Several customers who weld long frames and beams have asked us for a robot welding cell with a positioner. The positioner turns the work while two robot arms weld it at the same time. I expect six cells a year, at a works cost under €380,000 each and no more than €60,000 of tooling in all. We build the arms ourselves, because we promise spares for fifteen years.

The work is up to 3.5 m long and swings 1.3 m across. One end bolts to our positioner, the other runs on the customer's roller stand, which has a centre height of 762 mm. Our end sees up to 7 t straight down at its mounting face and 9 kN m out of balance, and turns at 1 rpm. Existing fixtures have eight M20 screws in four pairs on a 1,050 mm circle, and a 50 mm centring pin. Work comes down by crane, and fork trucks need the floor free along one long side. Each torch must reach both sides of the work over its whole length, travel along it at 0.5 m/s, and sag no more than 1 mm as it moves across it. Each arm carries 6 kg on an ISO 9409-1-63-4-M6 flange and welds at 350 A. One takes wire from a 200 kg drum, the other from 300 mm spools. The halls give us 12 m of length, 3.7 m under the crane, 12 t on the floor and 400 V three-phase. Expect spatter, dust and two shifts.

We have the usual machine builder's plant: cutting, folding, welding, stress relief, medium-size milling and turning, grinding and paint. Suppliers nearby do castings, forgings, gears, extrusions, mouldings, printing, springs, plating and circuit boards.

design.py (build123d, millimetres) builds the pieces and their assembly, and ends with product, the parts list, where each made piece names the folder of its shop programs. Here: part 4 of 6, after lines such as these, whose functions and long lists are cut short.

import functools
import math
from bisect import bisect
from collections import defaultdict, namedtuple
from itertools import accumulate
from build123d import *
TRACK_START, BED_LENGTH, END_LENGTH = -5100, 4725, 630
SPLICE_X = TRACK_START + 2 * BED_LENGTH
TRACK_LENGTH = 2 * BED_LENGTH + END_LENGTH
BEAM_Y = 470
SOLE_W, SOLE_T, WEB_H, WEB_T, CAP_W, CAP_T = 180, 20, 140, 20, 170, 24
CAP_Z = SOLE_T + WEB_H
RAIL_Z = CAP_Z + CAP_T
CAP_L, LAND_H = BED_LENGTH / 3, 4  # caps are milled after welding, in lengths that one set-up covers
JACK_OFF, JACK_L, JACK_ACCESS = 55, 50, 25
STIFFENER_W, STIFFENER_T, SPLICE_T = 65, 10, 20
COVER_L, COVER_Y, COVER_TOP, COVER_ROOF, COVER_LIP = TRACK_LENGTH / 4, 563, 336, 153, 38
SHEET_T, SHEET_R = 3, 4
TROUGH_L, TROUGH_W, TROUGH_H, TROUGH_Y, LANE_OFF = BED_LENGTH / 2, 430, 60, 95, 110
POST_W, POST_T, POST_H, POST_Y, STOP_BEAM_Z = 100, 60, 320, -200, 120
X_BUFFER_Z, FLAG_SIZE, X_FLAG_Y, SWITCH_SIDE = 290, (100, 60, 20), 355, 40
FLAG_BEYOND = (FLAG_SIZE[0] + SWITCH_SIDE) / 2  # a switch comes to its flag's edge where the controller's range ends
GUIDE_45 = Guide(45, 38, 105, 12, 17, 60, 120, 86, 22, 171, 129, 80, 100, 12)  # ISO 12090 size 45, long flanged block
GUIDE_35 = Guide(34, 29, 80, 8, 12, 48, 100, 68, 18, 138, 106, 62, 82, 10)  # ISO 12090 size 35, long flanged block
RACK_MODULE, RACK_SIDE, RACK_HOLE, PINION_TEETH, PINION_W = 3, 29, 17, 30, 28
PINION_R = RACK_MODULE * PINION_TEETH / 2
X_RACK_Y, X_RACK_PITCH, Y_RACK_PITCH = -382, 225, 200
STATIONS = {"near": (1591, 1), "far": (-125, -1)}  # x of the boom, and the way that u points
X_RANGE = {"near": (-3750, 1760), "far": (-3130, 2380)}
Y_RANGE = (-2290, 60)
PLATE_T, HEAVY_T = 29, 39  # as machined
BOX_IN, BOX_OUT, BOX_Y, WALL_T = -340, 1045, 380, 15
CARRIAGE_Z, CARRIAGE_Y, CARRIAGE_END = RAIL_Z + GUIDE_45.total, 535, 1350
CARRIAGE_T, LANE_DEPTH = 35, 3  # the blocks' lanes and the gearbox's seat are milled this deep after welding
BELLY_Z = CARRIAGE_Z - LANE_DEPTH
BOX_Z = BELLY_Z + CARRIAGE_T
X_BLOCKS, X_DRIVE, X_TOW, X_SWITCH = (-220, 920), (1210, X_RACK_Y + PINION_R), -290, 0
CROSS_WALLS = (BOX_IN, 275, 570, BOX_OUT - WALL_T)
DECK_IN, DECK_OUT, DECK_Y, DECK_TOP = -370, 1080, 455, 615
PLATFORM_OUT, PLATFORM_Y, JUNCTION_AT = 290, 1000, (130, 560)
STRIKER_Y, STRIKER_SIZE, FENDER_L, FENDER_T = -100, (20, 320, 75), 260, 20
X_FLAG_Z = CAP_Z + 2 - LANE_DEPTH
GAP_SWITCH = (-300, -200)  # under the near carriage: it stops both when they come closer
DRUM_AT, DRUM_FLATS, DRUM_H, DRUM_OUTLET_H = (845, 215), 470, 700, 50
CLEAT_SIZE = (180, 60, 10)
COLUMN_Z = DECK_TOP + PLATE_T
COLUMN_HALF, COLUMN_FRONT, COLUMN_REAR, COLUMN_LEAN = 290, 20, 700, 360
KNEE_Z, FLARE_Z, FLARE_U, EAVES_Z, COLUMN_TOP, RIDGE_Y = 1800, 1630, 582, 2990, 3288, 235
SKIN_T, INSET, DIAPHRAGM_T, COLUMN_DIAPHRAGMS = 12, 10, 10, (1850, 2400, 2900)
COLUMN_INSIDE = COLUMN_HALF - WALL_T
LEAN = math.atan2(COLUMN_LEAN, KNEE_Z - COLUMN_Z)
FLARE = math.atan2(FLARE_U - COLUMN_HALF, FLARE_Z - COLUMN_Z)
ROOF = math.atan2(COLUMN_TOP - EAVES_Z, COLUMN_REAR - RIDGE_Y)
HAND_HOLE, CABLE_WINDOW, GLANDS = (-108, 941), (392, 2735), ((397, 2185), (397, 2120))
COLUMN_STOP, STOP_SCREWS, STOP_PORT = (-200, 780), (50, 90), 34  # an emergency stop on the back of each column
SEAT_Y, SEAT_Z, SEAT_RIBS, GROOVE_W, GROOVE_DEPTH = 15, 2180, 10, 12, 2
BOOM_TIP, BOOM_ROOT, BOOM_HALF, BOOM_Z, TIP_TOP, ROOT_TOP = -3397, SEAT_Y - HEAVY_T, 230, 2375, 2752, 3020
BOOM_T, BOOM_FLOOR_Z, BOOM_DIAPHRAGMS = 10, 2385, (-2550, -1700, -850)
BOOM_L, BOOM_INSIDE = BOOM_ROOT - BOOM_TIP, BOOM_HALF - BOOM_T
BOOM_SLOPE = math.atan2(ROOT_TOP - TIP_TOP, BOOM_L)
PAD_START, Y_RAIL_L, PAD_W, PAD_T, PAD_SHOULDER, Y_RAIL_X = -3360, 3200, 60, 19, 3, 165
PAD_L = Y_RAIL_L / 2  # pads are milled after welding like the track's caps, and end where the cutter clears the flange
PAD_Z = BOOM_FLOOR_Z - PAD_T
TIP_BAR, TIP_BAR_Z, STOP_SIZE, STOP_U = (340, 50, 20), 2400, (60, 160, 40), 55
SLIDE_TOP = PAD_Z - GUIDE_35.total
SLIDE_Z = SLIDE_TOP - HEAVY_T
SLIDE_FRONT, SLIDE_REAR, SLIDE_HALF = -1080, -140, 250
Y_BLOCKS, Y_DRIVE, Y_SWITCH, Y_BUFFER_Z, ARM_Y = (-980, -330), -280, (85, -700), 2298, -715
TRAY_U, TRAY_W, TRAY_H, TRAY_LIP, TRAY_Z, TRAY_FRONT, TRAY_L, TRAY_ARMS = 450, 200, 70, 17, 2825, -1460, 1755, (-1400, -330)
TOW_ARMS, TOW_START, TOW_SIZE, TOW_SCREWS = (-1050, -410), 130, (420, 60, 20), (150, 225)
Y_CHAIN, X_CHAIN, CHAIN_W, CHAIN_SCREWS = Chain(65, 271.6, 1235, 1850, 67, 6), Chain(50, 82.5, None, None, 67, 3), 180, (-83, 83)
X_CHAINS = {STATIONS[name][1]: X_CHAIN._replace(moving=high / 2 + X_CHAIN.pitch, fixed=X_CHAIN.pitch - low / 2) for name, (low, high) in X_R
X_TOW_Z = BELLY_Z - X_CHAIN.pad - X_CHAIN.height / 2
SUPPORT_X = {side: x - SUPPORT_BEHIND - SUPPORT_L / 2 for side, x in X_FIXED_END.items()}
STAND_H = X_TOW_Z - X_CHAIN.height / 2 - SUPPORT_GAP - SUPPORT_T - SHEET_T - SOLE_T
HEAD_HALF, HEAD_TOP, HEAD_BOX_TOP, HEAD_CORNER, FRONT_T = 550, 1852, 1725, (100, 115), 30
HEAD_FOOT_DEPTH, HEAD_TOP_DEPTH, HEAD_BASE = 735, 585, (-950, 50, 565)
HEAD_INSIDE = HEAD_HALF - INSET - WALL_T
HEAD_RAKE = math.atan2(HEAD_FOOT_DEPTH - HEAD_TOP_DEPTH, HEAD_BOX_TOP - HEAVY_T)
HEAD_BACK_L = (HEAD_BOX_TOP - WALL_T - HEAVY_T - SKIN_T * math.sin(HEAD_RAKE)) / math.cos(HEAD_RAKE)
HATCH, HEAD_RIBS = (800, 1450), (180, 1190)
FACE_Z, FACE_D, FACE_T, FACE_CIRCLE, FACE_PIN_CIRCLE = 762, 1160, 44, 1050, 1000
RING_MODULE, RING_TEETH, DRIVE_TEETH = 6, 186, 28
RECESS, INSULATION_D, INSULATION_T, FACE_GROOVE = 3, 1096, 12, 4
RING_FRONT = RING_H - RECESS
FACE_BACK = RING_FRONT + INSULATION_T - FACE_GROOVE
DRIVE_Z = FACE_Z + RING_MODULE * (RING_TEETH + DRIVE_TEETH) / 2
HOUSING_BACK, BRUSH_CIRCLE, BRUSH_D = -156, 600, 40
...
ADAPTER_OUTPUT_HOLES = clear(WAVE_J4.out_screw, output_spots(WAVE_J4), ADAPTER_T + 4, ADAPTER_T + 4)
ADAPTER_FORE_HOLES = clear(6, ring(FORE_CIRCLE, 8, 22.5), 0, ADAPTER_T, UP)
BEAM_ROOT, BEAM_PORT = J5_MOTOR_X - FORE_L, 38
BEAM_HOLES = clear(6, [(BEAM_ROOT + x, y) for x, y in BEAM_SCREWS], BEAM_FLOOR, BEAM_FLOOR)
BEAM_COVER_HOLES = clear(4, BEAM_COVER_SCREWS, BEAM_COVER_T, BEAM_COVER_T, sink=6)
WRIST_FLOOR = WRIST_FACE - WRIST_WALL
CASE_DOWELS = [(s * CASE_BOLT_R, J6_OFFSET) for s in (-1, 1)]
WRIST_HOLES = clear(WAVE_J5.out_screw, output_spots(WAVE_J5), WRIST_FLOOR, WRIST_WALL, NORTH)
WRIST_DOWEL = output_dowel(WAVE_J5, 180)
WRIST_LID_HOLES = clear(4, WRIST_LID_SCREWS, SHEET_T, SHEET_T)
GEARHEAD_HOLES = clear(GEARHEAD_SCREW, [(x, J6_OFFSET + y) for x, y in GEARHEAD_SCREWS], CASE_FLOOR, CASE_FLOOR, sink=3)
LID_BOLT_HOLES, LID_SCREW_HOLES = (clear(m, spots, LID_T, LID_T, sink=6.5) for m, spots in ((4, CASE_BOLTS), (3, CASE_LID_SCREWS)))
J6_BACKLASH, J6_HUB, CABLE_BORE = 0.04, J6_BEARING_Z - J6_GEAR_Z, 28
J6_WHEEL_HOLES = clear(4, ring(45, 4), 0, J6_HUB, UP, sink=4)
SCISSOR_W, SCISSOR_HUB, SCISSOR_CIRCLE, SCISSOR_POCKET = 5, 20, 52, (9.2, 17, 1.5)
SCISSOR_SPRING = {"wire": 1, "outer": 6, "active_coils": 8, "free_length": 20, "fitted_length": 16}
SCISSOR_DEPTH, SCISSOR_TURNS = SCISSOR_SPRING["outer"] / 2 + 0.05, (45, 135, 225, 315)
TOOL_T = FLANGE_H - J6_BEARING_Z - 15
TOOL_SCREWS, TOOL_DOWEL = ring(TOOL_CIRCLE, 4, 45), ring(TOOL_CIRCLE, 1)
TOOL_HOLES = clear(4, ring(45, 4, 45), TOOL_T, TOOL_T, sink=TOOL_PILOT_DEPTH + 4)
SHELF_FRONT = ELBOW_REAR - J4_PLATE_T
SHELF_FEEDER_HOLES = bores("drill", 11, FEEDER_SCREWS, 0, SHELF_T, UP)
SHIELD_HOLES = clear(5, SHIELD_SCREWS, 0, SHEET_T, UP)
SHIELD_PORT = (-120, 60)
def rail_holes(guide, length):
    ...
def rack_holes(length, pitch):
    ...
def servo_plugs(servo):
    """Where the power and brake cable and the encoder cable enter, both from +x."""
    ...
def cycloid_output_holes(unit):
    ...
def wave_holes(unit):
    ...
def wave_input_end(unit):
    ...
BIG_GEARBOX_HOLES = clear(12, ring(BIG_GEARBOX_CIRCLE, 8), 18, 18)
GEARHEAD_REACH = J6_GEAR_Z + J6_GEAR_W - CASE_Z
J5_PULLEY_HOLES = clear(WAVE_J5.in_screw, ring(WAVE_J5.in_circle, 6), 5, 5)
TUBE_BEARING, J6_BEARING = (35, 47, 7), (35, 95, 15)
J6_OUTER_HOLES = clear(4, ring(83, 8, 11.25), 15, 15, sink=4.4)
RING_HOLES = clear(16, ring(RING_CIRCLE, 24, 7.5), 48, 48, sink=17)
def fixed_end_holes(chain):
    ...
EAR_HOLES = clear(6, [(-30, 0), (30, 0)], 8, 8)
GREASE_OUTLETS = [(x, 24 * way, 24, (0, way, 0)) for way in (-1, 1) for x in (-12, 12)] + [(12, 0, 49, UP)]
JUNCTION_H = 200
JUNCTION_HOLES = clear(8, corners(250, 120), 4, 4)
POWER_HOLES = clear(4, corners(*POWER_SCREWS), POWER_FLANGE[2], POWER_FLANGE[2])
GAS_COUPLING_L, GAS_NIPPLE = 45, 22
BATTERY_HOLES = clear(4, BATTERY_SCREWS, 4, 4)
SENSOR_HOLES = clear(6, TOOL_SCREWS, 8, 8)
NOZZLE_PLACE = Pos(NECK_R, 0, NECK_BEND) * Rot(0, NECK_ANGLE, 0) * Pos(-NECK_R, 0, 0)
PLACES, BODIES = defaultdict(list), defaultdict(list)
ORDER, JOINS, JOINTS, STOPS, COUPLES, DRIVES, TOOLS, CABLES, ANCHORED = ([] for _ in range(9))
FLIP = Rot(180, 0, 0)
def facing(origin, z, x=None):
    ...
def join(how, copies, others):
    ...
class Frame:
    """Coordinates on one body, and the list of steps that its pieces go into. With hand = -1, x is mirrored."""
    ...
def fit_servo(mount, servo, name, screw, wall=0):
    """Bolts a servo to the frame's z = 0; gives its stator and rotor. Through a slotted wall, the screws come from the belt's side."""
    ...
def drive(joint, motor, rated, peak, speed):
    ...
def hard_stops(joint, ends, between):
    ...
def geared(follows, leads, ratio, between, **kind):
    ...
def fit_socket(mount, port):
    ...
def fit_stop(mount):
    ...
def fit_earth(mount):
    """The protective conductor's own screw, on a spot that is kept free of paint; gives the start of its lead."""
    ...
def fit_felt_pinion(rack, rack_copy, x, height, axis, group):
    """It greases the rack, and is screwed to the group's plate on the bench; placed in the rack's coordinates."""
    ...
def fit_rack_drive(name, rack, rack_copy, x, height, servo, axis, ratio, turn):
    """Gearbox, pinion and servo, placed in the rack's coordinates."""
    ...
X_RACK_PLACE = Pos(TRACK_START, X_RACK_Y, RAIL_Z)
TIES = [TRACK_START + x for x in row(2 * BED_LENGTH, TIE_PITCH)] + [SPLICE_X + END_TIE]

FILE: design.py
def build_track(floor):
    lengths = [("Track", TRACK_START, BED_LENGTH), ("Track", TRACK_START + BED_LENGTH, BED_LENGTH), ("End", SPLICE_X, END_LENGTH)]
    lying = lambda x, side, z, t: Pos(x, side * BEAM_Y, z) if side < 0 else Pos(x, side * BEAM_Y, z + t) * FLIP
    soles, webs, caps, ties = {}, {}, {}, []
    for k, (kind, x0, length) in enumerate(lengths):
        before = lambda parts, side: parts[0, side] if k == 1 else []
        places = [x0 + x for x in tie_places(length)]
        soles[k, -1] = floor.put(f"{kind} sole", lying(x0, -1, 0, SOLE_T), weld=before(soles, -1))
        own_ties = floor.put("Cross tie", *[Pos(x, 0, 0) for x in places], weld=soles[k, -1])
        soles[k, 1] = floor.put(f"{kind} sole", lying(x0, 1, 0, SOLE_T), weld=own_ties + before(soles, 1))
        ties += own_ties
        for side in (-1, 1):
            y, sole, end_x = side * BEAM_Y, soles[k, side], SPLICE_X - SPLICE_T if k == 1 else x0
            web = webs[k, side] = floor.put(f"{kind} web", facing((x0 + SPLICE_T * (k != 1), y + WEB_T / 2, SOLE_T), SOUTH, EAST), weld=sole + before(webs, side))
            end = floor.put("Splice plate" if k else "End plate", facing((end_x, y, SOLE_T + WEB_H / 2), EAST, NORTH), weld=sole + web)
            ribs = floor.put("Stiffener", *[facing((x, y - side * WEB_T / 2, SOLE_T), (-side, 0, 0), (0, -side, 0)) for x in places], weld=sole + web)
            caps[k, side], cap_l = [], min(length, CAP_L)
            for n in range(round(length / cap_l)):
                start = x0 + n * cap_l
                under = [rib for rib, x in zip(ribs + end, places + [end_x]) if start <= x < start + cap_l]
                butt = (before(caps, side) + caps[k, side])[-1:]
                caps[k, side] += floor.put(f"{kind} cap", facing((start + cap_l * (side > 0), y, CAP_Z), UP, (-side, 0, 0)), weld=web + under + butt)
    for name, end, way in (("far", 0, -1), ("near", 1, 1)):
        x = STATIONS[name][0] + X_RANGE[name][end] + way * FLAG_BEYOND
        floor.put("Limit flag", Pos(x, X_FLAG_Y, X_FLAG_Z), weld=[(caps[0, 1] + caps[1, 1])[int((x - TRACK_START) / CAP_L)]])
    posts = [facing((TIES[k] - way * POST_T / 2, POST_Y, SOLE_T), (way, 0, 0), (0, way, 0)) for k, way in ((0, 1), (-1, -1))]
    for post, k, bed, way in zip(posts, (0, -1), (0, 2), (1, -1)):
        upright = floor.put("Buffer post", post, weld=[ties[k]])
        floor.put("Stop beam", Pos(TIES[k] - way * (POST_T + POST_W) / 2, 0, STOP_BEAM_Z), weld=upright + caps[bed, -1][:1] + caps[bed, 1][:1])
    for side in (-1, 1):
        splice = floor.at(facing((SPLICE_X, side * BEAM_Y, SOLE_T + WEB_H / 2), EAST, NORTH))
        for way, holes in ((-1, SPLICE_HOLES[:2]), (1, SPLICE_HOLES[2:])):
            splice.screws("Bolt M16x60", holes)
            splice.round_by((way * 120, 0, 0), (0, 400, 0))
            splice.put("Nut M16", *[Pos(*h.at[:2], -SPLICE_T) * FLIP for h in holes], come=DOWN, travel=40)
            splice.round_by((way * 120, 0, 0), (0, 400, 0))
        jacks = [(x, side * (BEAM_Y + JACK_OFF)) for x in TIES]
        floor.put("Set screw M20x50", *[Pos(*p, JACK_L) for p in jacks])  # levelling screws
        floor.put("Nut M20", *[Pos(*p, SOLE_T) for p in jacks], travel=50)
        floor.round_by((0, side * 200, 0))
    ANCHORED.extend(floor.put("Track anchor", *[Pos(x, 0, 0) * Pos(h.at) for x in TIES for h in TIE_ANCHORS], travel=500))
    ANCHORED.extend(sum(soles.values(), []))
    for post in posts:
        floor.at(post).put("Track buffer", Pos(POST_HOLES[0].at), travel=80)
    for k in range(4):
        trough = floor.at(Pos(TRACK_START + k * TROUGH_L, TROUGH_Y, SOLE_T))
        if nuts := [Pos(x % TROUGH_L, y) * FLIP for x, y in TROUGH_NUTS if x // TROUGH_L == k]:
            bench = trough.aside()
            sheet = bench.put("Chain trough")
            join("press", bench.put("Clinch nut M6", *nuts, come=DOWN, travel=30), sheet)
            trough.take(f"trough {k + 1}", bench, travel=400)
        else:
            trough.put("Chain trough", come=EAST, travel=400)
            trough.round_by((0, 0, 400))
        trough.screws("Button screw M6x16", TROUGH_HOLES)
    for name, (_, side) in STATIONS.items():
        support = floor.at(Pos(SUPPORT_X[side], TROUGH_Y + side * LANE_OFF, SOLE_T + SHEET_T))
        bench = support.aside()
        top = bench.put("Chain support", Pos(0, 0, STAND_H))
        bench.put("Chain support stand", *[Pos(*p) for p in STANDS], come=DOWN, weld=top)  # MAG fillets, galvanised afterwards
        support.take(f"{name} chain support", bench)
        support.screws("Stand screw, thread lock", clear(6, STANDS, SHEET_T, SHEET_T), travel=250)
    for side in (-1, 1):
        rail = floor.at(Pos(TRACK_START, side * BEAM_Y, RAIL_Z))
        rail.put("X rail")
        rail.screws("Screw M12x40", rail_holes(GUIDE_45, TRACK_LENGTH))
    rack = floor.put("X rack", X_RACK_PLACE)
    floor.at(X_RACK_PLACE).screws("Screw M8x35", rack_holes(TRACK_LENGTH, X_RACK_PITCH))
    return rack


def close_track(floor):
    for side in (-1, 1):
        for k in range(4):
            cover = floor.at(facing((TRACK_START + (k + (side > 0)) * COVER_L, side * COVER_Y, COVER_TOP - COVER_W / 2), (0, -side, 0), (-side, 0, 0)))
            cover.put("Track cover", come=DOWN)
            cover.screws("Button screw M6x16", COVER_HOLES)


def build_carriage(name, side, ride, hand, rack):
    ride.put("X block", *[Pos(side * u, y, RAIL_Z) for u, y in X_BLOCK_AT], come=(side, 0, 0), travel=5600)
    chain = ride.at(Pos(side * X_TOW + X_CHAINS[side].moving, TROUGH_Y + side * LANE_OFF, X_TOW_Z - X_CHAIN.radius))
    piece, trough = "Track chain" if side > 0 else "Far track chain", chain.at(body="ground")
    ride.steps.append({"put": [trough.copy(f"{piece} fixed run"), chain.copy(piece)], "in_place": "threaded"})
    trough.screws("Screw M6x60", fixed_end_holes(X_CHAINS[side]))
    shop = hand.aside()
    base = shop.put("Carriage base" if side > 0 else "Far carriage base", facing((0, 0, BELLY_Z), UP, (side, 0, 0)))
    cross = shop.put("Carriage cross wall", *[facing((u, 0, BOX_Z), EAST, NORTH) for u in CROSS_WALLS], t=WALL_T, weld=base)
    front = shop.put("Carriage front", facing((0, WALL_T - BOX_Y, BOX_Z), SOUTH, EAST), t=WALL_T, weld=base + cross)
    rear = shop.put("Carriage rear", facing((0, BOX_Y, BOX_Z), SOUTH, EAST), t=WALL_T, weld=base + cross)
    deck = shop.put("Deck", Pos(0, 0, DECK_TOP - PLATE_T), t=PLATE_T, weld=front + rear + cross[::3])
    shop.put("Platform rib", *[facing((u, 0, DECK_TOP - PLATE_T), EAST, NORTH) for u in (BOX_IN, PLATFORM_OUT - 25)], come=NORTH, travel=700, t=WALL_T, weld=deck + rear)
    shop.put("Striker", facing((CARRIAGE_END - STRIKER_SIZE[0], STRIKER_Y, BOX_Z + STRIKER_SIZE[2] / 2), EAST, NORTH), t=STRIKER_SIZE[0], weld=base)
    bumper = facing((BOX_IN if side > 0 else FENDER_END + STRIKER_SIZE[0], STRIKER_Y, BOX_Z + STRIKER_SIZE[2] / 2), WEST, SOUTH)
    if side > 0:  # its buffer meets the fender's head to head
        shop.put("Striker", bumper, come=WEST, t=STRIKER_SIZE[0], weld=base + cross[:1])
    else:  # the far carriage carries the fender between the two, and the wire drum
        fender = shop.put("Fender", Pos(FENDER_END + FENDER_L / 2, STRIKER_Y, BOX_Z - FENDER_T), weld=base)
        shop.put("Striker", bumper, t=STRIKER_SIZE[0], weld=fender)
        shop.put("Fender flag", facing((0, GAP_SWITCH[1] + FLAG_SIZE[2] / 2, 0), SOUTH, EAST), come=DOWN, t=FLAG_SIZE[2], weld=fender)
        shop.put("Drum cleat", facing((DECK_OUT, DRUM_AT[1], DECK_TOP + 10), EAST, NORTH), come=EAST, t=CLEAT_SIZE[2], weld=deck)
    hand.take(f"{name} carriage", shop, travel=600)
    on_base = hand.at(Pos(0, 0, BELLY_Z))
    on_base.screws("Screw M12x50", X_BLOCK_HOLES, travel=450)
    on_base.screws("Screw M8x50", X_TOW_HOLES[side], travel=450)
    hand.at(bumper).put("Track buffer", Pos(STRIKER_HOLES[0].at), travel=80)
    for at, ears in [((X_SWITCH, X_FLAG_Y), EAST)] + [(GAP_SWITCH, NORTH)] * (side > 0):
        switch = shop.at(facing((*at, BELLY_Z), DOWN, ears))
        switch.put("X limit switch")
        switch.screws("Screw M6x20", EAR_HOLES)
    grease = hand.at(Pos(*X_GREASE, BOX_Z))
    grease.put("Grease distributor")
    grease.screws("Screw M6x20", EAR_HOLES)
    along, track = STATIONS[name][0] - TRACK_START, Frame(ride.body).at(X_RACK_PLACE)
    fit_felt_pinion(track, rack, along + side * X_FELT[0], BELLY_Z - RAIL_Z, "X", shop)
    motor, seat = fit_rack_drive(ride.body, track, rack, along + side * X_DRIVE[0], BOX_Z - LANE_DEPTH - RAIL_Z, SERVO_3000, "X", X_RATIO, 90)
    drive(ride.body, motor, 5300, 8000, 500)
    box = hand.at(Pos(*JUNCTION_AT, DECK_TOP) * Rot(0, 0, 180 * (side < 0)))
    box.put("Junction box")
    box.screws("Screw M8x20", JUNCTION_HOLES)
    return chain, seat, grease


def build_column(name, hand):
    shop, lean, roof = hand.aside(), (0, math.sin(LEAN), math.cos(LEAN)), (0, math.sin(ROOF), math.cos(ROOF))
    inward, rear_y = (0, lean[2], -lean[1]), COLUMN_REAR - INSET - SKIN_T
    leaning = lambda y: facing(Vector(0, y - COLUMN_LEAN, COLUMN_Z) + Vector(inward) * SKIN_T, -Vector(inward), EAST)
    foot = shop.put("Column foot", Pos(0, 0, DECK_TOP), t=PLATE_T)
    inner = shop.put("Column inner side", facing((-COLUMN_HALF, 0, 0), EAST, NORTH), t=WALL_T, weld=foot)
    wall = lambda piece, place, t, weld=(): shop.put(piece, place, come=EAST, travel=1000, t=t, weld=[*inner, *weld])
    lower = wall("Column lower front", leaning(COLUMN_FRONT + INSET), SKIN_T, foot) + wall("Column lower rear", leaning(rear_y), SKIN_T, foot)
    front = wall("Column upper front", facing((0, COLUMN_FRONT + INSET + SKIN_T, 0), SOUTH, EAST), SKIN_T, lower[:1])
    rear = wall("Column upper rear", facing((0, rear_y + SKIN_T, 0), SOUTH, EAST), SKIN_T, lower[1:])
    seat = wall("Boom seat", facing((0, SEAT_Y + HEAVY_T, 0), SOUTH, (hand.hand, 0, 0)), 0, front)
    for z in COLUMN_DIAPHRAGMS:
        wall("Column diaphragm", Pos(0, 0, z), DIAPHRAGM_T, rear)
    cap = wall("Column cap", Pos(0, 0, ROOF_HIGH), SKIN_T, seat)
    top = wall("Column roof", facing((0, RIDGE_Y - INSET, ROOF_HIGH), roof, EAST), SKIN_T, cap + rear)
    outer = shop.put("Column outer side", facing((COLUMN_INSIDE, 0, 0), EAST, NORTH), come=EAST, t=WALL_T, weld=front + rear + seat + cap + top)
    out = Vector(math.cos(FLARE), 0, math.sin(FLARE))
    shop.put("Column flare", facing(Vector(FLARE_U, 0, COLUMN_Z) - out * WALL_T, out, NORTH), come=out, t=WALL_T, weld=foot + lower + outer)
    join("press", hand.put("Dowel 16x50", *[Pos(*p, DECK_TOP - 25) for p in FOOT_DOWELS], travel=60), [f"Deck-{len(PLACES['Deck'])}"])
    hand.take(f"{name} column", shop, travel=400)
    hand.at(Pos(0, 0, DECK_TOP)).screws("Bolt M20x55", FOOT_HOLES)
    hand.put("Cable gland", *[facing((COLUMN_HALF, *p), EAST) for p in GLANDS], come=EAST, travel=50)
    return fit_stop(hand.at(leaning(rear_y) * Pos(*COLUMN_STOP) * FLIP))

def build_boom(name, side, ride):
    shop, slope = ride.aside(), (0, -math.sin(BOOM_SLOPE), math.cos(BOOM_SLOPE))
    across = lambda y, z=0: facing((0, y, z), SOUTH, EAST)
    hanging = lambda x: facing((x, PAD_START, PAD_Z), DOWN, NORTH)
    floor = shop.put("Boom floor", Pos(0, 0, BOOM_FLOOR_Z))
    sides = shop.put("Boom side", *[facing((x, 0, 0), EAST, NORTH) for x in (-BOOM_HALF, BOOM_INSIDE)], weld=floor)
    for place, y in zip(("outer", "middle", "inner"), BOOM_DIAPHRAGMS):
        shop.put(f"Boom {place} diaphragm", across(y + DIAPHRAGM_T, BOOM_FLOOR_Z + WALL_T), travel=800, weld=floor + sides)
    top = shop.put("Boom top", facing((0, BOOM_TIP, under_boom_top(BOOM_TIP)), slope, EAST), weld=sides)
    shop.put("Boom flange", across(SEAT_Y), come=NORTH, weld=floor + sides + top)
    tip = shop.put("Boom tip", across(BOOM_TIP), come=SOUTH, weld=floor + sides + top)
    shop.put("Tip bar", across(BOOM_TIP - BOOM_T, TIP_BAR_Z) * Rot(0, 0, 180 * (side < 0)), come=SOUTH, weld=tip)
    for piece, x in (("Rail pad", -Y_RAIL_X), ("Rack pad", -PINION_R - RACK_HOLE), ("Rail pad", Y_RAIL_X)):
        for along in (0, PAD_L):
            shop.put(piece, hanging(x) * Pos(along, 0, -PAD_T), come=DOWN, weld=floor)
    shop.put("Limit flag", *[facing((Y_SWITCH[0], Y_SWITCH[1] + y + way * FLAG_BEYOND, BOOM_FLOOR_Z), DOWN, NORTH) for y, way in zip(Y_RANGE, (-1, 1))], come=DOWN, weld=floor)
    shop.put("Tray arm", *[facing((0, y, TRAY_Z - 30), UP, (side, 0, 0)) for y in TRAY_ARMS], come=(side, 0, 0), weld=sides[side > 0:][:1])
    join("press", ride.put("Dowel 16x50", *[facing((x, SEAT_Y + 25, z), SOUTH) for x, z in BOOM_DOWELS], come=SOUTH, travel=60), [f"Boom seat-{len(PLACES['Boom seat'])}"])
    ride.take(f"{name} boom", shop, SOUTH)
    ride.at(across(SEAT_Y)).screws("Screw M20x70", FLANGE_HOLES)
    ride.at(across(SEAT_Y)).put("Boom buffer", Pos(FLANGE_BUFFER[0].at), travel=60)
    for x in (-Y_RAIL_X, Y_RAIL_X):
        rail = ride.at(hanging(x))
        rail.put("Y rail")
        rail.screws("Screw M8x30", rail_holes(GUIDE_35, Y_RAIL_L))
    rack = ride.at(hanging(-PINION_R))
    rack_copy = rack.put("Y rack")
    rack.screws("Screw M8x35", rack_holes(Y_RAIL_L, Y_RACK_PITCH))
    tray = ride.at(facing((side * TRAY_U, TRAY_FRONT, TRAY_Z), UP, NORTH))
    tray.put("Chain tray")
    tray.screws("Button screw M6x16", TRAY_HOLES)

    slide = ride.at(Pos(0, ARM_Y, SLIDE_TOP)).hinge(f"{name} Y", NORTH, Y_RANGE, "slide").at(Pos(0, -ARM_Y, -SLIDE_TOP))
    slide.put("Y block", *[facing((x, y, PAD_Z), DOWN, NORTH) for x, y in Y_BLOCK_AT], come=SOUTH, travel=3300)
    table = slide.at(Pos(0, 0, SLIDE_TOP) * Rot(0, 180, 0))
    bench = table.aside()
    plate_copy = bench.put("Slide plate")
    switch = bench.at(facing((-Y_SWITCH[0], Y_SWITCH[1], 0), DOWN, NORTH))
    switch.put("Y limit switch")
    switch.screws("Screw M6x20", EAR_HOLES)
    fit_felt_pinion(rack.at(body=slide.body), rack_copy, Y_FELT[1] - PAD_START, PAD_Z - SLIDE_TOP, "Y", bench)
    table.take(f"{name} slide", bench)
    table.screws("Screw M10x40", Y_BLOCK_HOLES)
    stop = ride.at(across(BOOM_TIP - BOOM_T - TIP_BAR[2], TIP_BAR_Z) * Pos(side * STOP_U, 0, 0))
    stop.put("Stop block")
    stop.screws("Screw M12x45", STOP_HOLES)
    stop.put("Boom buffer", Pos(*STOP_BUFFER[0].at[:2], 0) * FLIP, come=DOWN, travel=60)
    grease = table.at(facing((*Y_GREASE, HEAVY_T), UP, NORTH))
    grease.put("Grease distributor")
    grease.screws("Screw M6x20", EAR_HOLES)
    for y in TOW_ARMS:
        tow = slide.at(facing((0, y, SLIDE_Z), DOWN, (side, 0, 0)))
        tow.put("Tow arm")
        tow.screws("Screw M10x40", TOW_HOLES)
    chain = slide.at(facing((side * TRAY_U, TOW_ARMS[1] - Y_CHAIN.moving, SLIDE_Z + Y_CHAIN.pad + Y_CHAIN.height / 2 + Y_CHAIN.radius), DOWN, SOUTH))
    chain.put("Boom chain", come=EAST, travel=2000)
    tow.screws("Screw M8x35", TOW_CHAIN_HOLES)
    motor, seat = fit_rack_drive(slide.body, rack.at(body=slide.body), rack_copy, Y_DRIVE - PAD_START, PAD_Z - SLIDE_Z, SERVO_2000, "Y", Y_RATIO, 90 * side)
    drive(slide.body, motor, 2000, 5000, 150)
    join("press", table.put("Dowel 12x40", *[Pos(x, ARM_Y + y, HEAVY_T - 22) for x, y in BASE_DOWELS], travel=50), plate_copy)
    return slide, chain, seat, grease


def fit_wave(mount, unit, name):
    mount.hinge(f"{name} wave generator")
    _, output, generator = mount.unit([(f"{unit.name} reducer housing", None), (f"{unit.name} reducer output", name), (f"{unit.name} wave generator", f"{name} wave generator")])
    geared(f"{name} wave generator", name, -unit.ratio, [generator, output], unit=True)
    return mount.at(Pos(0, 0, wave_input_end(unit)) * FLIP, f"{name} wave generator")


def fit_pulley(shaft, piece, bore):
    pulley = shaft.put(piece, travel=50)
    shaft.put("Set screw M5x8", facing((-bore / 2 - 8, 0, PULLEY_HUB / 2), WEST), come=WEST, travel=24)
    shaft.round_by((0, 0, 80))
    return pulley


def fit_belt(seat, name, piece, toward, driven):
    shaft = seat.at(Pos(0, 0, -12) * FLIP, f"{name} rotor")
    pulley = fit_pulley(shaft, "Motor pulley", SERVO_400.shaft)
    belt = shaft.copy(piece, facing((0, 0, PULLEY_HUB + (PULLEY_W - BELT_W) / 2), UP, toward), body=seat.body)
    seat.steps.append({"put": [belt], "in_place": "threaded"})
    geared(f"{name} rotor", f"{name} wave generator", None, pulley + driven, belt=belt)


def build_arm(name, mount):
    """From the turret outward, on the bench; gives the frames that the cables follow."""
    lean, rise = POSES[name]
    j1, j2, j3, j4, j5, j6 = (f"{name} J{k}" for k in range(1, 7))
    base, seats = mount.aside(), {}
    turret = base.at(Pos(0, 0, TURRET_Z)).hinge(j1, UP, J1_RANGE).at(Pos(0, 0, -TURRET_Z))
    casting = turret.put("Turret")
    join("press", turret.put("Turret bush", Pos(0, 0, TURRET_TOP), travel=30), casting)
    turret.round_by((-400, 0, 0))
    reducer = turret.at(Pos(0, 0, J1_SEAT))
    _, output, gear = reducer.unit([("J1 reducer case", base.body), ("J1 reducer output", None), ("J1 reducer input", f"{j1} rotor", Pos(J1_MOTOR, 0, 0) * Rot(0, 0, 180))], DOWN)
    reducer.screws("Screw M12x70", cycloid_output_holes(CYCLOID_J1))
    base.put("Arm base", come=DOWN)
    base.screws("Screw M10x40", J1_CASE_HOLES)
    base.screws("Stop collar", STOP_PIN_THREAD)
    pin = base.screws("Screw M16x50", STOP_PIN_THREAD, lift=STOP_COLLAR_H, travel=52)
    base.round_by((200, 0, 0))
    reach = 180 - math.degrees(math.asin((DOG_HALF + HEAD_D[16] / 2) / STOP_PIN_X))
    hard_stops(j1, (-reach, reach), casting + pin)
    seats[1] = base.at(facing((J1_MOTOR, 0, BASE_DECK), DOWN, WEST))
    drive(j1, fit_servo(seats[1], SERVO_2000, j1, "Screw M8x25"), 900, 2400, 195)
    geared(f"{j1} rotor", j1, CYCLOID_J1.ratio, [gear, output], unit=True)
    door = base.at(facing((BASE_REAR, 0, PANEL_Z), WEST, SOUTH))
    panel = door.aside()
    panel.put("Connector panel")
    power = panel.at(Pos(*POWER_AT, PANEL_SIZE[2]))
    power.unit([("Arm motor socket", None), ("Arm motor plug", None)], travel=60)
    power.screws("Screw M4x8", POWER_HOLES)
    for port, p in PANEL_SOCKETS.items():
        fit_socket(panel.at(Pos(*p, PANEL_SIZE[2])), port)
    panel.put("Gas coupling", Pos(*GAS_AT, PANEL_SIZE[2]), travel=60)
    battery = panel.at(Pos(*BATTERY_AT, PANEL_SIZE[2]))
    battery.put("Battery box", travel=60)
    battery.screws("Screw M4x8", BATTERY_HOLES)
    earth = fit_earth(panel.at(facing((*PANEL_EARTH, 0), DOWN, SOUTH)))
    board = panel.at(Pos(*BOARD_AT, 0) * Rot(0, 180, 0))
    board.put("Standoff", *[Pos(*p, 0) for p in BOARD_SCREWS], travel=30)
    board.put("Battery board", Pos(0, 0, 10), travel=40)
    board.at(Pos(0, 0, 10)).screws("Screw M3x6", BOARD_HOLES)
    door.take(f"{name} panel", panel, travel=80)
    door.screws("Screw M6x16", PANEL_HOLES)
    hood = turret.put("Cable hood", come=WEST)
    for way in (NORTH, SOUTH):
        join("snap", turret.put("Grommet", facing((HOOD_PORT[0], way[1] * (HOOD_LAND - SHEET_T), HOOD_PORT[1]), way), come=way, travel=60), hood)
    turret.screws("Screw M5x20", HOOD_HOLES)

    shoulder = turret.at(facing((J2_X, J2_SEAT, J2_Z), NORTH, EAST))
    swing = Rot(0, 0, -90 - lean)
    low, high = (lean + end for end in J2_RANGE)
    upper = shoulder.hinge(j2, UP, (low, high)).at(Pos(0, 0, CYCLOID_J2.height) * swing)
    _, output, gear = shoulder.unit([("J2 reducer case", None), ("J2 reducer output", j2, swing), ("J2 reducer input", f"{j2} rotor", Rot(0, 0, 180))], travel=150)
    turret.screws("Screw M10x45", J2_CASE_HOLES)
    seats[2] = turret.at(facing((J2_X, MOTOR_Y, J2_Z), SOUTH, WEST))
    drive(j2, fit_servo(seats[2], SERVO_2000, j2, "Screw M8x25"), 980, 2600, 200)
    geared(f"{j2} rotor", j2, -CYCLOID_J2.ratio, [gear, output], unit=True)
    turret.put("Spool post", facing((SPOOL_SCREWS[0][0], SPOOL_SEAT, SPOOL_BOSS[1]), SOUTH, EAST), come=SOUTH)
    turret.screws("Screw M8x60", SPOOL_BOSS_HOLES)
    crank = turret.at(facing((0, SPOOL_SEAT - SPOOL_POST[2], 0), SOUTH, EAST))
    crank.put("Spool arm")
    crank.screws("Screw M8x20", SPOOL_ARM_HOLES)
    spool = crank.at(Pos(*SPOOL_AT, SPOOL_ARM_T) * Rot(0, 0, 120))
    shell, hub, *_ = spool.unit([("Spool shell", None), ("Spool hub", f"{name} spool"), ("Spool nut", f"{name} spool"), ("Spool lid", None)])
    spool.hinge(f"{name} spool", holds_by=[shell, hub])
    crank.screws("Screw M8x25", SPOOL_HOLES)
    link = upper.put("Upper arm")
    hard_stops(j2, (low - OVERRUN, high + OVERRUN), link + casting)
    upper.put("J2 pressure ring", Pos(0, 0, HUB_FLOOR))
    upper.screws("Screw M12x45", HUB_HOLES[CYCLOID_J2], lift=PRESSURE_RING_T)
    upper.screws("Screw M10x20", GREASE_PORTS)
    land = upper.at(Pos(0, 0, UPPER_LAND))
    land.put("Upper arm cover")
    land.screws("Button screw M6x16", UPPER_COVER_HOLES)

    knuckle, opening = upper.at(Pos(UPPER_L, 0, 0)), 90 - lean + rise
    level = Rot(0, 0, 180 - opening)
    low, high = (end - opening for end in J3_RANGE)
    elbow = knuckle.hinge(j3, DOWN, (low, high)).at(level * Pos(0, 0, -UPPER_Y) * Rot(90, 0, 0))
    bench = elbow.aside()
    hard_stops(j3, (low - OVERRUN, high + OVERRUN), bench.put("Elbow") + link)
    bench.screws("Screw M10x20", ELBOW_PLUG)
    reducer = bench.at(facing((0, J3_SEAT, 0), NORTH, EAST))
    _, output, gear = reducer.unit([("J3 reducer case", None), ("J3 reducer output", j2, level.inverse()), ("J3 reducer input", f"{j3} rotor", Rot(0, 0, 180))], travel=150)
    bench.screws("Screw M8x50", J3_CASE_HOLES)
    seats[3] = bench.at(facing((0, MOTOR_Y, 0), SOUTH, WEST))
    drive(j3, fit_servo(seats[3], SERVO_1000, j3, "Screw M8x25"), 410, 1020, 200)
    geared(f"{j3} rotor", j3, -CYCLOID_J3.ratio, [gear, output], unit=True)
    elbow.take(f"{name} elbow", bench, SOUTH, 400)
    upper.put("J3 pressure ring", Pos(UPPER_L, 0, HUB_FLOOR))
    upper.screws("Screw M10x45", HUB_HOLES[CYCLOID_J3], lift=PRESSURE_RING_T)

    front = elbow.at(facing((ELBOW_FRONT, 0, J4_Z), EAST, NORTH))
    flange = front.hinge(j4, UP, (-155, 155)).at(Pos(0, 0, WAVE_J4.out_z))
    bench = front.aside()
    shaft = fit_wave(bench, WAVE_J4, j4)
    drive_tube = shaft.put("Drive tube")
    shaft.screws("Screw M4x10", TUBE_HOLES, travel=TUBE_L + 20)
    rings = shaft.at(Pos(0, 0, TUBE_SHOULDER)).unit([("Tube bearing inner ring", None), ("Tube bearing outer ring", j3)], travel=60)
    join("press", rings[:1], drive_tube)
    front.take(f"{name} J4 reducer", bench)
    front.screws("Screw M5x20", wave_holes(WAVE_J4))
    back = elbow.at(facing((SHELF_FRONT, 0, 0), EAST, NORTH))
    bench = back.aside()
    seat_plate = bench.put("J4 plate")
    join("press", bench.put("Harness bush", Pos(*HARNESS_PORT) * FLIP, come=DOWN, travel=30), seat_plate)
    shelf = elbow.at(Pos(0, 0, SHELF_Z))
    bench.step([shelf.copy("Feeder shelf")], DOWN, 60)
    bench.screws("Screw M6x16", J4_SHELF_HOLES)
    seats[4] = back.at(Pos(0, J4_MOTOR_Z, J4_PLATE_T))
    drive(j4, fit_servo(bench.at(Pos(0, J4_MOTOR_Z, J4_PLATE_T)), SERVO_400, j4, "Screw M5x25", J4_PLATE_T), 55, 160, 430)
    back.take(f"{name} J4 motor", bench, DOWN)
    back.screws("Screw M6x20", J4_PLATE_HOLES)
    pulley = fit_pulley(back.at(Pos(*J4_AT, J4_PLATE_T - 12) * FLIP, shaft.body), "Tube pulley", TUBE_BEARING[0] - 2 * TUBE_FLAT[2])
    fit_belt(seats[4], j4, "J4 belt", SOUTH, pulley)
    cover = back.at(Rot(0, 180, 0))
    cover.put("Belt cover", travel=80)
    cover.screws("Screw M4x12", BELT_COVER_HOLES)
    shelf.put("Feeder insulator", Pos(FEEDER_X, 0, SHELF_T))
    feeder = shelf.at(Pos(0, 0, SHELF_T + INSULATOR_SIZE[2]))
    feeder.unit([("Feeder body", None), ("Feeder rolls", None), ("Feeder lever", None)])
    for piece, lift in (("Feeder sleeve", 0), ("Washer M8", 2), ("Screw M8x35", 3.6)):
        shelf.screws(piece, SHELF_FEEDER_HOLES, lift)
    shield = shelf.at(facing((0, SHELF_HALF + SHEET_T, 0), SOUTH, EAST))
    bench = shield.aside()
    sheet = bench.put("Feeder shield")
    join("snap", bench.put("Grommet", Pos(*SHIELD_PORT), travel=30), sheet)
    shield.take(f"{name} shield", bench, WEST, 400)
    shield.screws("Screw M5x12", SHIELD_HOLES)

    fore = elbow.at(Pos(0, 0, J4_Z), j4)
    bench = flange.aside()
    forearm = bench.step([fore.copy("Forearm")], UP, 0)
    bench.dowels("Dowel 6x20", FORE_DOWEL, ADAPTER_T - 10, forearm, DOWN)
    adapter = bench.put("Forearm flange", come=DOWN, travel=60)
    bench.screws("Screw M6x25", ADAPTER_FORE_HOLES)
    bench.dowels("Dowel 4x12", output_dowel(WAVE_J4), -5, adapter, DOWN)
    join("glue", bench.put("J4 cable liner", Pos(0, 0, ADAPTER_T - J4_LINER[1]), come=DOWN), adapter)
    flange.take(f"{name} forearm", bench, travel=1200)
    flange.screws("Screw M5x30", ADAPTER_OUTPUT_HOLES, travel=600)
    beam = fore.at(facing((FORE_L, BEAM_FACE, 0), NORTH, EAST))
    beam.at(Pos(BEAM_ROOT, 0, 0)).dowels("Dowel 6x20", BEAM_DOWELS[:1], -10, forearm)
    beam.at(Pos(BEAM_ROOT, 0, 0)).dowels("Dowel 6x12", BEAM_DOWELS[1:], -6, forearm)
    bench = beam.aside()
    side_arm = bench.put("Wrist beam")
    join("press", bench.put("Wrist bush", Pos(BEAM_ROOT, BEAM_PORT, BEAM_FLOOR), travel=60), side_arm)
    motor_place = facing((BEAM_ROOT, 0, 0), DOWN, WEST)
    seats[5] = beam.at(motor_place)
    drive(j5, fit_servo(bench.at(motor_place), SERVO_400, j5, "Screw M5x25", BEAM_FLOOR), 34, 74, 430)
    beam.take(f"{name} wrist beam", bench)
    beam.screws("Screw M6x20", BEAM_HOLES)
    beam.at(FLIP).hinge(j5, UP, (-45, 225))
    shaft = fit_wave(beam.at(FLIP), WAVE_J5, j5)
    beam.at(FLIP).screws("Screw M3x16", wave_holes(WAVE_J5))
    pulley = shaft.put("J5 pulley", travel=50)
    shaft.screws("Screw M3x8", J5_PULLEY_HOLES)
    fit_belt(seats[5], j5, "J5 belt", WEST, pulley)
    beam.put("Wrist beam cover", Pos(0, 0, BEAM_T), travel=60)
    beam.at(Pos(0, 0, BEAM_T)).screws("Screw M4x20", BEAM_COVER_HOLES)

    wrist = fore.at(Pos(FORE_L, 0, 0) * Rot(0, 180, 0), j5)
    housing = wrist.put("Wrist", come=SOUTH, travel=150)
    wrist.at(facing((0, WRIST_FACE, 0), SOUTH, EAST)).dowels("Dowel 4x12", WRIST_DOWEL, -5, housing)
    wrist.screws("Screw M4x16", WRIST_HOLES)
    join("glue", wrist.put("J5 cable liner", facing((0, WRIST_FLOOR, 0), NORTH), come=SOUTH), housing)
    case = wrist.at(Pos(0, 0, CASE_Z)).aside()
    gear_case = case.put("Gear case")
    join("glue", case.put("Felt ring", Pos(0, 0, CASE_FLOOR), travel=40), gear_case)  # keeps the grease in; the wheel squeezes it from 5 to 4
    head, half_tooth = case.at(Pos(0, J6_OFFSET, 0) * FLIP), Rot(0, 0, 180 / J6_TEETH)
    shaft = head.hinge(f"{j6} pinion").at(half_tooth * Pos(0, 0, -GEARHEAD_REACH))
    _, output, generator = head.unit([("J6 gearhead case", None), ("J6 gearhead output", shaft.body, half_tooth), ("J6 wave generator", f"{j6} rotor")], travel=60)
    case.screws("Screw M5x12", GEARHEAD_HOLES)
    seats[6] = head.at(Pos(0, 0, GEARHEAD_H))
    drive(j6, fit_servo(seats[6], SERVO_100, j6, "Screw M4x12"), 10, 28, 630)
    pinion = shaft.put("J6 pinion", come=DOWN, travel=40)
    coil = facing((SCISSOR_CIRCLE / 2, -SCISSOR_SPRING["fitted_length"] / 2, SCISSOR_W), NORTH)
    shaft.put("Scissor spring", *[Rot(0, 0, turn) * coil for turn in SCISSOR_TURNS], come=DOWN, travel=30)
    shaft.put("J6 scissor gear", Rot(0, 0, math.degrees(2 * J6_BACKLASH / J6_OFFSET)), come=DOWN, travel=30)
    shaft.put("Washer 4x25", FLIP, come=DOWN, travel=20)
    shaft.put("Button screw M4x8", Pos(0, 0, -1) * FLIP, come=DOWN, travel=20)
    case.dowels("Dowel 4x40", CASE_DOWELS, -6, gear_case)
    wrist.take(f"{name} J6 drive", case, travel=150)
    lid = wrist.at(Pos(0, 0, CASE_Z + CASE_H))
    bench = lid.aside()
    bench.put("Gear case lid")
    bearing = bench.at(Pos(0, 0, J6_BEARING_Z - CASE_Z - CASE_H))
    hub = bearing.hinge(j6, UP, (-205, 205))
    bearing.unit([("J6 bearing outer ring", None), ("J6 bearing inner ring", j6)], travel=40)
    bearing.screws("Screw M4x20", J6_OUTER_HOLES)
    wheel = hub.put("J6 wheel", Pos(0, 0, -J6_HUB), come=DOWN, travel=50)
    hub.at(Pos(0, 0, -J6_HUB)).screws("Screw M4x30", J6_WHEEL_HOLES)
    nose = hub.at(Pos(0, 0, J6_BEARING[2]))
    tool_flange = nose.put("Tool flange", travel=40)
    nose.screws("Screw M4x12", TOOL_HOLES)
    nose.dowels("Dowel 6x12", TOOL_DOWEL, TOOL_T - 6, tool_flange)
    wrist.take(f"{name} J6 flange", bench, travel=60)
    lid.screws("Screw M4x45", LID_BOLT_HOLES)
    lid.screws("Screw M3x12", LID_SCREW_HOLES)
    geared(shaft.body, j6, 1, pinion + wheel)
    geared(f"{j6} rotor", shaft.body, -J6_RATIO, [generator, output], unit=True)
    hatch = wrist.at(facing((0, WRIST_SIDE, 0), SOUTH, EAST))
    hatch.put("Wrist lid", travel=150)
    hatch.screws("Button screw M4x10", WRIST_LID_HOLES)
    tool = wrist.at(Pos(0, 0, FLANGE_H), j6)
    tool.unit([("Shock sensor", None), ("Torch body", None), ("Torch neck", None), ("Gas nozzle", None, NOZZLE_PLACE)])
    tool.screws("Screw M6x16", SENSOR_HOLES, travel=400)
    TOOLS.append({"on": tool_flange[0], "at": tool.point(0, 0, 0), "payload_kg": 6})
    mount.take(f"{name} arm", base)
    mount.screws_from_aside("Screw M16x50", BASE_BOLT_HOLES, 70)
    return dict(base=base, door=door, earth=earth, turret=turret, spool=spool, upper=upper, elbow=elbow, feeder=feeder, fore=fore, beam=beam, wrist=wrist, tool=tool, seats=seats)

def build_headstock(stand):
    shop = stand.aside()
    front_place = facing((-FRONT_T, 0, 0), EAST, NORTH)
    rake = Vector(math.sin(HEAD_RAKE), 0, math.cos(HEAD_RAKE))
    back_place = facing(Vector(INSET + SKIN_T - HEAD_FOOT_DEPTH, 0, HEAVY_T) + rake * (HEAD_BACK_L / 2), (-rake.Z, 0, rake.X), SOUTH)
    near_place, far_place = facing((0, -HEAD_INSIDE, 0), SOUTH, EAST), facing((0, HEAD_INSIDE + WALL_T, 0), SOUTH, EAST)
    base = shop.put("Headstock base")
    front = shop.put("Headstock front", front_place, weld=base)
    sides = shop.put("Headstock near side", near_place, come=SOUTH, weld=base + front) + shop.put("Headstock far side", far_place, come=NORTH, weld=base + front)
    shop.put("Headstock rib", *[Pos(0, 0, z) for z in HEAD_RIBS], come=WEST, travel=900, weld=front + sides)
    back = shop.put("Headstock back", back_place, come=WEST, weld=base + sides)
    shop.put("Headstock top", Pos(0, 0, HEAD_BOX_TOP - WALL_T), weld=front + sides + back)
    shop.put("Gear shroud", facing((0, 0, FACE_Z), EAST, UP), come=EAST, weld=front)
    stand.take("headstock box", shop)
    ANCHORED.extend(base + stand.screws("Headstock anchor", HEAD_ANCHORS, travel=400))
    stand.round_by((0, -75, 0), (-900, 0, 0))

    axle = stand.at(facing((0, 0, FACE_Z), EAST, NORTH))
    table, ring_seat = axle.hinge("faceplate"), axle.at(Pos(0, 0, -RECESS))
    _, gear_ring = ring_seat.unit([("Slewing inner ring", None), ("Slewing gear ring", table.body)])
    ring_seat.screws("Screw M16x55", RING_HOLES)
    mount = stand.at(facing((0, 0, DRIVE_Z), EAST, NORTH))
    bench, eccentric = mount.aside(), Pos(0, 0, HOUSING_FACE)
    shaft = bench.hinge("faceplate pinion")
    housing = bench.put("Pinion housing")
    bench.put("Eccentric plate", eccentric)
    bench.at(eccentric).screws("Screw M16x50", ECCENTRIC_HOLES)
    rings = [("Taper bearing cup", None), ("Taper bearing cone", shaft.body)]
    front_cup, front_cone = bench.at(Pos(0, 0, CUP_FLOORS[0])).unit(rings)
    seal = bench.put("Shaft seal", Pos(0, 0, CONE_BACKS[0] + 1), travel=40)
    spindle = shaft.put("Pinion shaft")
    rear_cup, rear_cone = bench.at(Pos(0, 0, CONE_BACKS[1])).unit(rings, DOWN)
    join("press", [front_cup, rear_cup, *seal], housing)
    join("press", [front_cone, rear_cone], spindle)
    shaft.put("Bearing shim", Pos(0, 0, CONE_BACKS[1]) * FLIP, come=DOWN)  # picked to set the bearings' preload
    shaft.put("Circlip", Pos(0, 0, sum(CLIP_GROOVE[1:])) * FLIP, come=DOWN)
    d, width, height, _, z = SHAFT_KEY
    for side in (-1, 1):
        shaft.put("Key 20x12x100", facing((side * (key_top(d, width) - height), 0, z), (side, 0, 0), UP), come=(side, 0, 0), travel=40)
    gearbox = bench.at(Pos(0, 0, HOUSING_BACK) * FLIP)
    _, output, sun = gearbox.unit([("Headstock gearbox case", None), ("Headstock gearbox output", shaft.body), ("Headstock gearbox sun", "faceplate rotor")])
    gearbox.screws("Screw M12x35", BIG_GEARBOX_HOLES)
    seat = gearbox.at(Pos(0, 0, BIG_GEARBOX_H))
    drive("faceplate", fit_servo(seat, SERVO_2000, "faceplate", "Screw M8x25"), 11000, 15000, 6)
    mount.take("pinion drive", bench, DOWN, 100)
    mount.round_by((0, -5, 0), (0, 0, -800))
    mount.at(eccentric).screws("Washer 13x30", ECCENTRIC_CLAMPS)
    mount.at(eccentric).screws("Screw M12x50", ECCENTRIC_CLAMPS, lift=6)
    geared(shaft.body, "faceplate", -RING_TEETH / DRIVE_TEETH, spindle + [gear_ring])
    geared("faceplate rotor", shaft.body, FACE_RATIO, [sun, output], unit=True)
    mount.put("Pinion guard", travel=120)
    mount.screws("Screw M6x70", GUARD_HOLES)
    table.put("Insulating ring", Pos(0, 0, RING_FRONT))
    face = table.at(Pos(0, 0, FACE_BACK))
    face.put("Faceplate")
    for piece, lift in (("Bolt sleeve", 0), ("Washer M16", 3), ("Screw M16x55", 6)):
        face.screws(piece, FACE_BOLT_HOLES, lift, 90)
    for k, (y, z) in enumerate(BRUSH_AT, 1):
        port = stand.at(facing((0, y, z), EAST, NORTH))
        brush = port.aside()
        brush.put("Brush holder")
        brush.put("Brush spring", Pos(0, 0, HOLDER_INSIDE[1][1]), travel=100)
        brush.put("Earth brush", Pos(0, 0, HOLDER_INSIDE[1][1] + BRUSH_SPRING["fitted_length"]), travel=100)
        port.take(f"brush {k}", brush, DOWN, 900)
        port.screws("Screw M6x20", HOLDER_HOLES, travel=800)
    for port, p in HEAD_SOCKETS:
        fit_socket(stand.at(far_place * Pos(*p) * FLIP), port)
    earth = fit_earth(stand.at(far_place * Pos(*HEAD_EARTH, WALL_T) * Rot(0, 0, 90)))
    stops = [fit_stop(stand.at(place)) for place in (far_place * Pos(*STOP_BUTTON_AT) * FLIP, back_place * Pos(*LOADING_STOP_AT, SKIN_T))]
    label = stand.at(near_place * Pos(*TYPE_PLATE_AT, WALL_T))
    label.put("Type plate")
    label.screws("Button screw M4x8", TYPE_PLATE_HOLES)
    hatch = stand.at(back_place * Pos(0, 0, SKIN_T))
    hatch.put("Service cover")
    hatch.screws("Screw M8x12", HATCH_HOLES)
    return seat, earth, stops



EARTH_LEAD, HARNESS_TURN = "#9bbf1e plastic", 200


def cable(d, points, finish="black rubber"):
    CABLES.append({"d": d, "finish": finish, "through": [p[:3] for p in points]})


def strand(trunk, across, turn=0, scale=1):
    """One cable of a bundle: it starts so many degrees round from across, and keeps its place in the bundle."""
    last = Vector(trunk[0][2])
    side, points = Vector(across).rotate(Axis((0, 0, 0), last), turn) * scale, []
    for body, at, way, spread in trunk:
        side -= (last + Vector(way)) * (side.dot(Vector(way)) / (1 + last.dot(Vector(way))))
        last = Vector(way)
        points.append([body, [round(v, 1) for v in Vector(at) + side * spread], way])
    return points


def plug_in(seat, servo):
    """The last points of a servo's power cable and of its encoder cable."""
    return [seat.via((*p, WEST)) for p in servo_plugs(servo)]


def backwards(points):
    return [[body, at, [-v for v in way]] for body, at, way, *_ in points[::-1]]


def towed_run(chain, y):
    """Round the bend of an energy chain and out of its towed end."""
    return [(x, y, z, (-z, 0, x)) for x, z in ring(2 * chain.radius, 8, -90)[:5]] + [(-chain.moving - 55, y, chain.radius, WEST)]


def abreast(lines):
    """Where these cables lie, side by side in an energy chain."""
    room = CHAIN_W - 30
    gap = (room - sum(lines.values())) / len(lines)
    return {name: end - (d + gap + room) / 2 for (name, d), end in zip(lines.items(), accumulate(d + gap for d in lines.values()))}


def rolled_up(names):
    """The turns at which the cables of such a row lie in a round bundle."""
    return {name: (-1) ** k * (180 - 360 * (k // 2 + 0.5) / len(names)) for k, name in enumerate(names)}


# Diameters. None in the track chain is over 11, which its bend takes 7.5 times; so the welding current has three leads of 25 mm2
WELDING_LINES = {"current 1": 11, "current 2": 11, "current 3": 11, "gas": 10}
TRACK_LINES = {**WELDING_LINES, "feeder": 7, "X motor": 11, "Y motor": 10, "J1 motor": 10, "J2 motor": 10, "J3 motor": 9, "wrist motors": 11, "arm encoders": 11, "X and Y signals": 11}
BOOM_LINES = {"wire": 8, **WELDING_LINES, "feeder": 7, "arm motors": 24, "Y motor": 10, "arm encoders": 11, "Y encoder": 7, "Y switch": 5}


def lay_carriage(side, hand, chain, motor, grease, stop):
    """Gives the welding leads and the gas hose as far as the column's foot: they pass the junction box by."""
    (u, y), deck, z, inside = JUNCTION_AT, DECK_TOP, X_TOW_Z - 2, BOX_Z + 75
    if side > 0:
        riser = hand.via((-500, 195, z + 12, WEST), (-575, 270, z + 12, NORTH), (-500, 345, z, EAST), (-250, 328, z, EAST), (-150, 316, 275, (0.65, -0.15, 0.75)), spread=23.5)
    else:
        riser = hand.via((-100, -15, 285, (0.7, 0, 0.7)), spread=23.5)
    to_box = hand.via((u - 50, 375, BOX_Z + 170, NORTH), (u - 50, y, deck - 40, UP), (u - 50, y, deck, UP), spread=23.5)
    to_column = hand.via((40, 130, deck - 40, UP), spread=23.5)
    lanes, turns, onward = abreast(TRACK_LINES), rolled_up(TRACK_LINES), {}
    for name, d in TRACK_LINES.items():
        *bend, towed_end = towed_run(X_CHAINS[side], lanes[name])
        points = chain.via((-X_CHAINS[side].fixed - 50, lanes[name], -X_CHAIN.radius, EAST), *bend, body="ground") + chain.via(towed_end)
        if name in WELDING_LINES:
            onward[name] = points + strand(riser + to_column, NORTH, turns[name])
        else:
            cable(d, points + strand(riser + to_box, NORTH, turns[name]))
    trunk = hand.via((u + 50, y, deck, DOWN), (u + 50, 400, 450, SOUTH), (u + 40, 120, 370, SOUTH), (CROSS_WALLS[1], -25, inside, EAST), (BOX_OUT + 10, -25, inside, EAST),
                     (X_DRIVE[0], -130, 470, (0, -0.4, 1)), spread=7)
    for d, turn, end in zip((TRACK_LINES["X motor"], 7), (0, 180), plug_in(motor, SERVO_3000)):
        cable(d, strand(trunk, EAST, turn) + end)
    cable(5, hand.via((u + 10, y, deck, DOWN), (u + 10, 390, 440, SOUTH), (u, 302, 300, DOWN), (u, 302, 240, DOWN), (u - 50, X_FLAG_Y, z, WEST), (X_SWITCH + 20, X_FLAG_Y, z, WEST)))
    if side > 0:
        cable(5, hand.via((u + 25, y, deck, DOWN), (u + 25, 390, 440, SOUTH), (100, 100, 340, (-0.6, -1, -0.25)), (-160, -180, BOX_Z, (-1, -0.3, -0.7)),
                          (GAP_SWITCH[0] + SWITCH_SIDE / 2, GAP_SWITCH[1], z, WEST)))
    cable(5, stop.via((0, 0, 0, DOWN)) + hand.via((-60, 340, 1200, (0.5, 0, -1)), (u - 60, 450, 1025, (0, 1, -0.6)), (u - 60, y, deck + JUNCTION_H, DOWN)))
    port, half, top = CARRIAGE_Z - 11, GUIDE_45.length / 2, BOX_Z + 9
    for way, edge, outlets in ((-1, -CARRIAGE_Y, GREASE_OUTLETS[:2]), (1, 120, GREASE_OUTLETS[2:4])):  # grease: a line to each block, and one to the felt pinion
        cable(4, grease.via(outlets[1]) + hand.via((1105, X_GREASE[1] + 140 * way, top, (0, way, 0)), (1105, edge - 15 * way, top, (0, way, 0)), (1105, edge + 8 * way, BOX_Z - 15, DOWN),
                                                   (1040, BEAM_Y * way, port, WEST), (X_BLOCKS[1] + half, BEAM_Y * way, port, WEST)))
        lane = -75 + 15 * way
        cable(4, grease.via(outlets[0]) + hand.via((1110, X_GREASE[1] + 52 * way, BOX_Z + 26, WEST), (BOX_OUT, lane, BOX_Z + 28, WEST), (880, 30 + 200 * way, BOX_Z + 10, (-0.4, way, -0.1)),
                                                   (800, 30 + 272 * way, BELLY_Z, (-1, 0.3 * way, -0.5)), (560, BEAM_Y * way, port, WEST), (X_BLOCKS[0] + half, BEAM_Y * way, port, WEST)))
    cable(4, grease.via(GREASE_OUTLETS[4]) + hand.via((1110, -230, BOX_Z + 110, (-0.3, -1, 0)), (*X_FELT, BOX_Z, DOWN)))
    return onward


def lay_boom(side, hand, slide, chain, motor, grease, door, welding):
    """Gives the drum's wire conduit as far as the slide, if the station has a drum."""
    (u, y), (window_y, window_z), low = JUNCTION_AT, CABLE_WINDOW, SLIDE_Z - 150
    towed, lanes, across = hand.at(body=slide.body), abreast(BOOM_LINES), chain.way(NORTH)
    turns = rolled_up([name for name in BOOM_LINES if name not in ("wire", "arm motors")])
    down = hand.via((TRAY_U - 10, window_y + 20, TRAY_Z + 15, (-0.25, 0.9, -0.35)), (TRAY_U - 80, window_y + 75, TRAY_Z - 50, (-0.8, 0, -0.6)), (COLUMN_HALF - 10, window_y + 50, window_z, (-1, -0.3, -0.25)),
                    (u, 420, COLUMN_DIAPHRAGMS[1] + 120, DOWN), (u, 380, COLUMN_DIAPHRAGMS[0], DOWN), (u, 340, 1250, DOWN), (u, 450, 1025, (0, 1, -0.6)), (u, y, DECK_TOP + JUNCTION_H, DOWN), spread=18)
    loop = towed.via((TRAY_U + 5, TOW_ARMS[1] + 170, SLIDE_Z + 12, (0.1, 0.75, -0.65)), (TRAY_U + 30, TOW_ARMS[1] + 205, SLIDE_Z - 65, (0.4, 0, -1)), (TRAY_U + 100, TOW_ARMS[1] + 100, low, (0.45, -1, 0)),
                     (TRAY_U + 175, ARM_Y + 160, low + 45, (0, -1, 0.35)), spread=18)

    def in_chain(name):
        return chain.via((-Y_CHAIN.fixed - 95, lanes[name], -Y_CHAIN.radius, EAST), body=hand.body) + chain.via(*towed_run(Y_CHAIN, lanes[name]))

    def lead(name, end, stop=None):
        place = (across, turns.get(name, 0), name in turns)
        start = welding[name] + backwards(strand(down[:-2], *place)) if name in welding else backwards(strand(down, *place))
        cable(BOOM_LINES[name], start + in_chain(name) + strand(loop, *place)[:stop] + end)

    tail = lambda port, *off: door.at(Pos(*PANEL_SOCKETS[port])).via((*(off or (0, 0)), PANEL_SIZE[2] + port.length, DOWN))
    lead("arm motors", door.via((*POWER_AT, PANEL_SIZE[2] + POWER_TAIL, DOWN)))
    for name, port in (("arm encoders", SIGNAL_PORT), ("feeder", FEEDER_PORT)):
        lead(name, tail(port))
    for name, off in zip(WELDING_LINES, ring(13, 3)):
        lead(name, tail(WELDING_PORT, *off))
    lead("gas", door.via((*GAS_AT, PANEL_SIZE[2] + GAS_COUPLING_L + 60, DOWN), (*GAS_AT, PANEL_SIZE[2] + GAS_COUPLING_L, DOWN)))
    for name, off, end in zip(("Y motor", "Y encoder"), (45, 60), plug_in(motor, SERVO_2000)):
        lead(name, towed.via((TRAY_U - 90, Y_DRIVE + off, low - off, (-1, -0.3, -0.5))) + end, 2)
    top = SLIDE_TOP + 12
    lead("Y switch", towed.via((300, SLIDE_REAR - 30, top, WEST)) + slide.via((Y_SWITCH[0], SLIDE_REAR - 70, top, SOUTH), (Y_SWITCH[0], Y_SWITCH[1] + 20, top + 14, SOUTH)), 0)
    port, half, edge = SLIDE_TOP + 10, GUIDE_35.length / 2, SLIDE_FRONT - 26
    for way, outlets in ((-1, GREASE_OUTLETS[:2]), (1, GREASE_OUTLETS[2:4])):  # grease: a line to each block, and one to the felt pinion
        x, between = way * Y_RAIL_X, way * 105
        cable(4, grease.via(outlets[1]) + slide.via((way * 120, SLIDE_FRONT, SLIDE_Z - 26, (way, -1, 0)), (x, edge, SLIDE_TOP - 20, UP), (x, Y_BLOCKS[0] - half, port, NORTH)))
        cable(4, grease.via(outlets[0]) + slide.via((way * 70, SLIDE_FRONT, SLIDE_Z - 22, (way, -1, 0.2)), (between, edge, SLIDE_TOP - 20, UP), (between, Y_BLOCKS[0] - half, port, NORTH),
                                                    (between, Y_BLOCKS[0] + half, port, NORTH), (x, Y_BLOCKS[0] + 200, port, NORTH), (x, Y_BLOCKS[1] - half, port, NORTH)))
    cable(4, grease.via(GREASE_OUTLETS[4]) + slide.via((-Y_FELT[0] / 2, Y_FELT[1] - 32, SLIDE_Z - 80, NORTH), (-Y_FELT[0], Y_FELT[1], SLIDE_Z - 45, UP), (-Y_FELT[0], Y_FELT[1], SLIDE_Z, UP)))
    if side < 0:
        return hand.via((*DRUM_AT, DECK_TOP + DRUM_H + DRUM_OUTLET_H, UP), (TRAY_U + 110, window_y + 170, TRAY_Z - 230, UP)) + in_chain("wire")
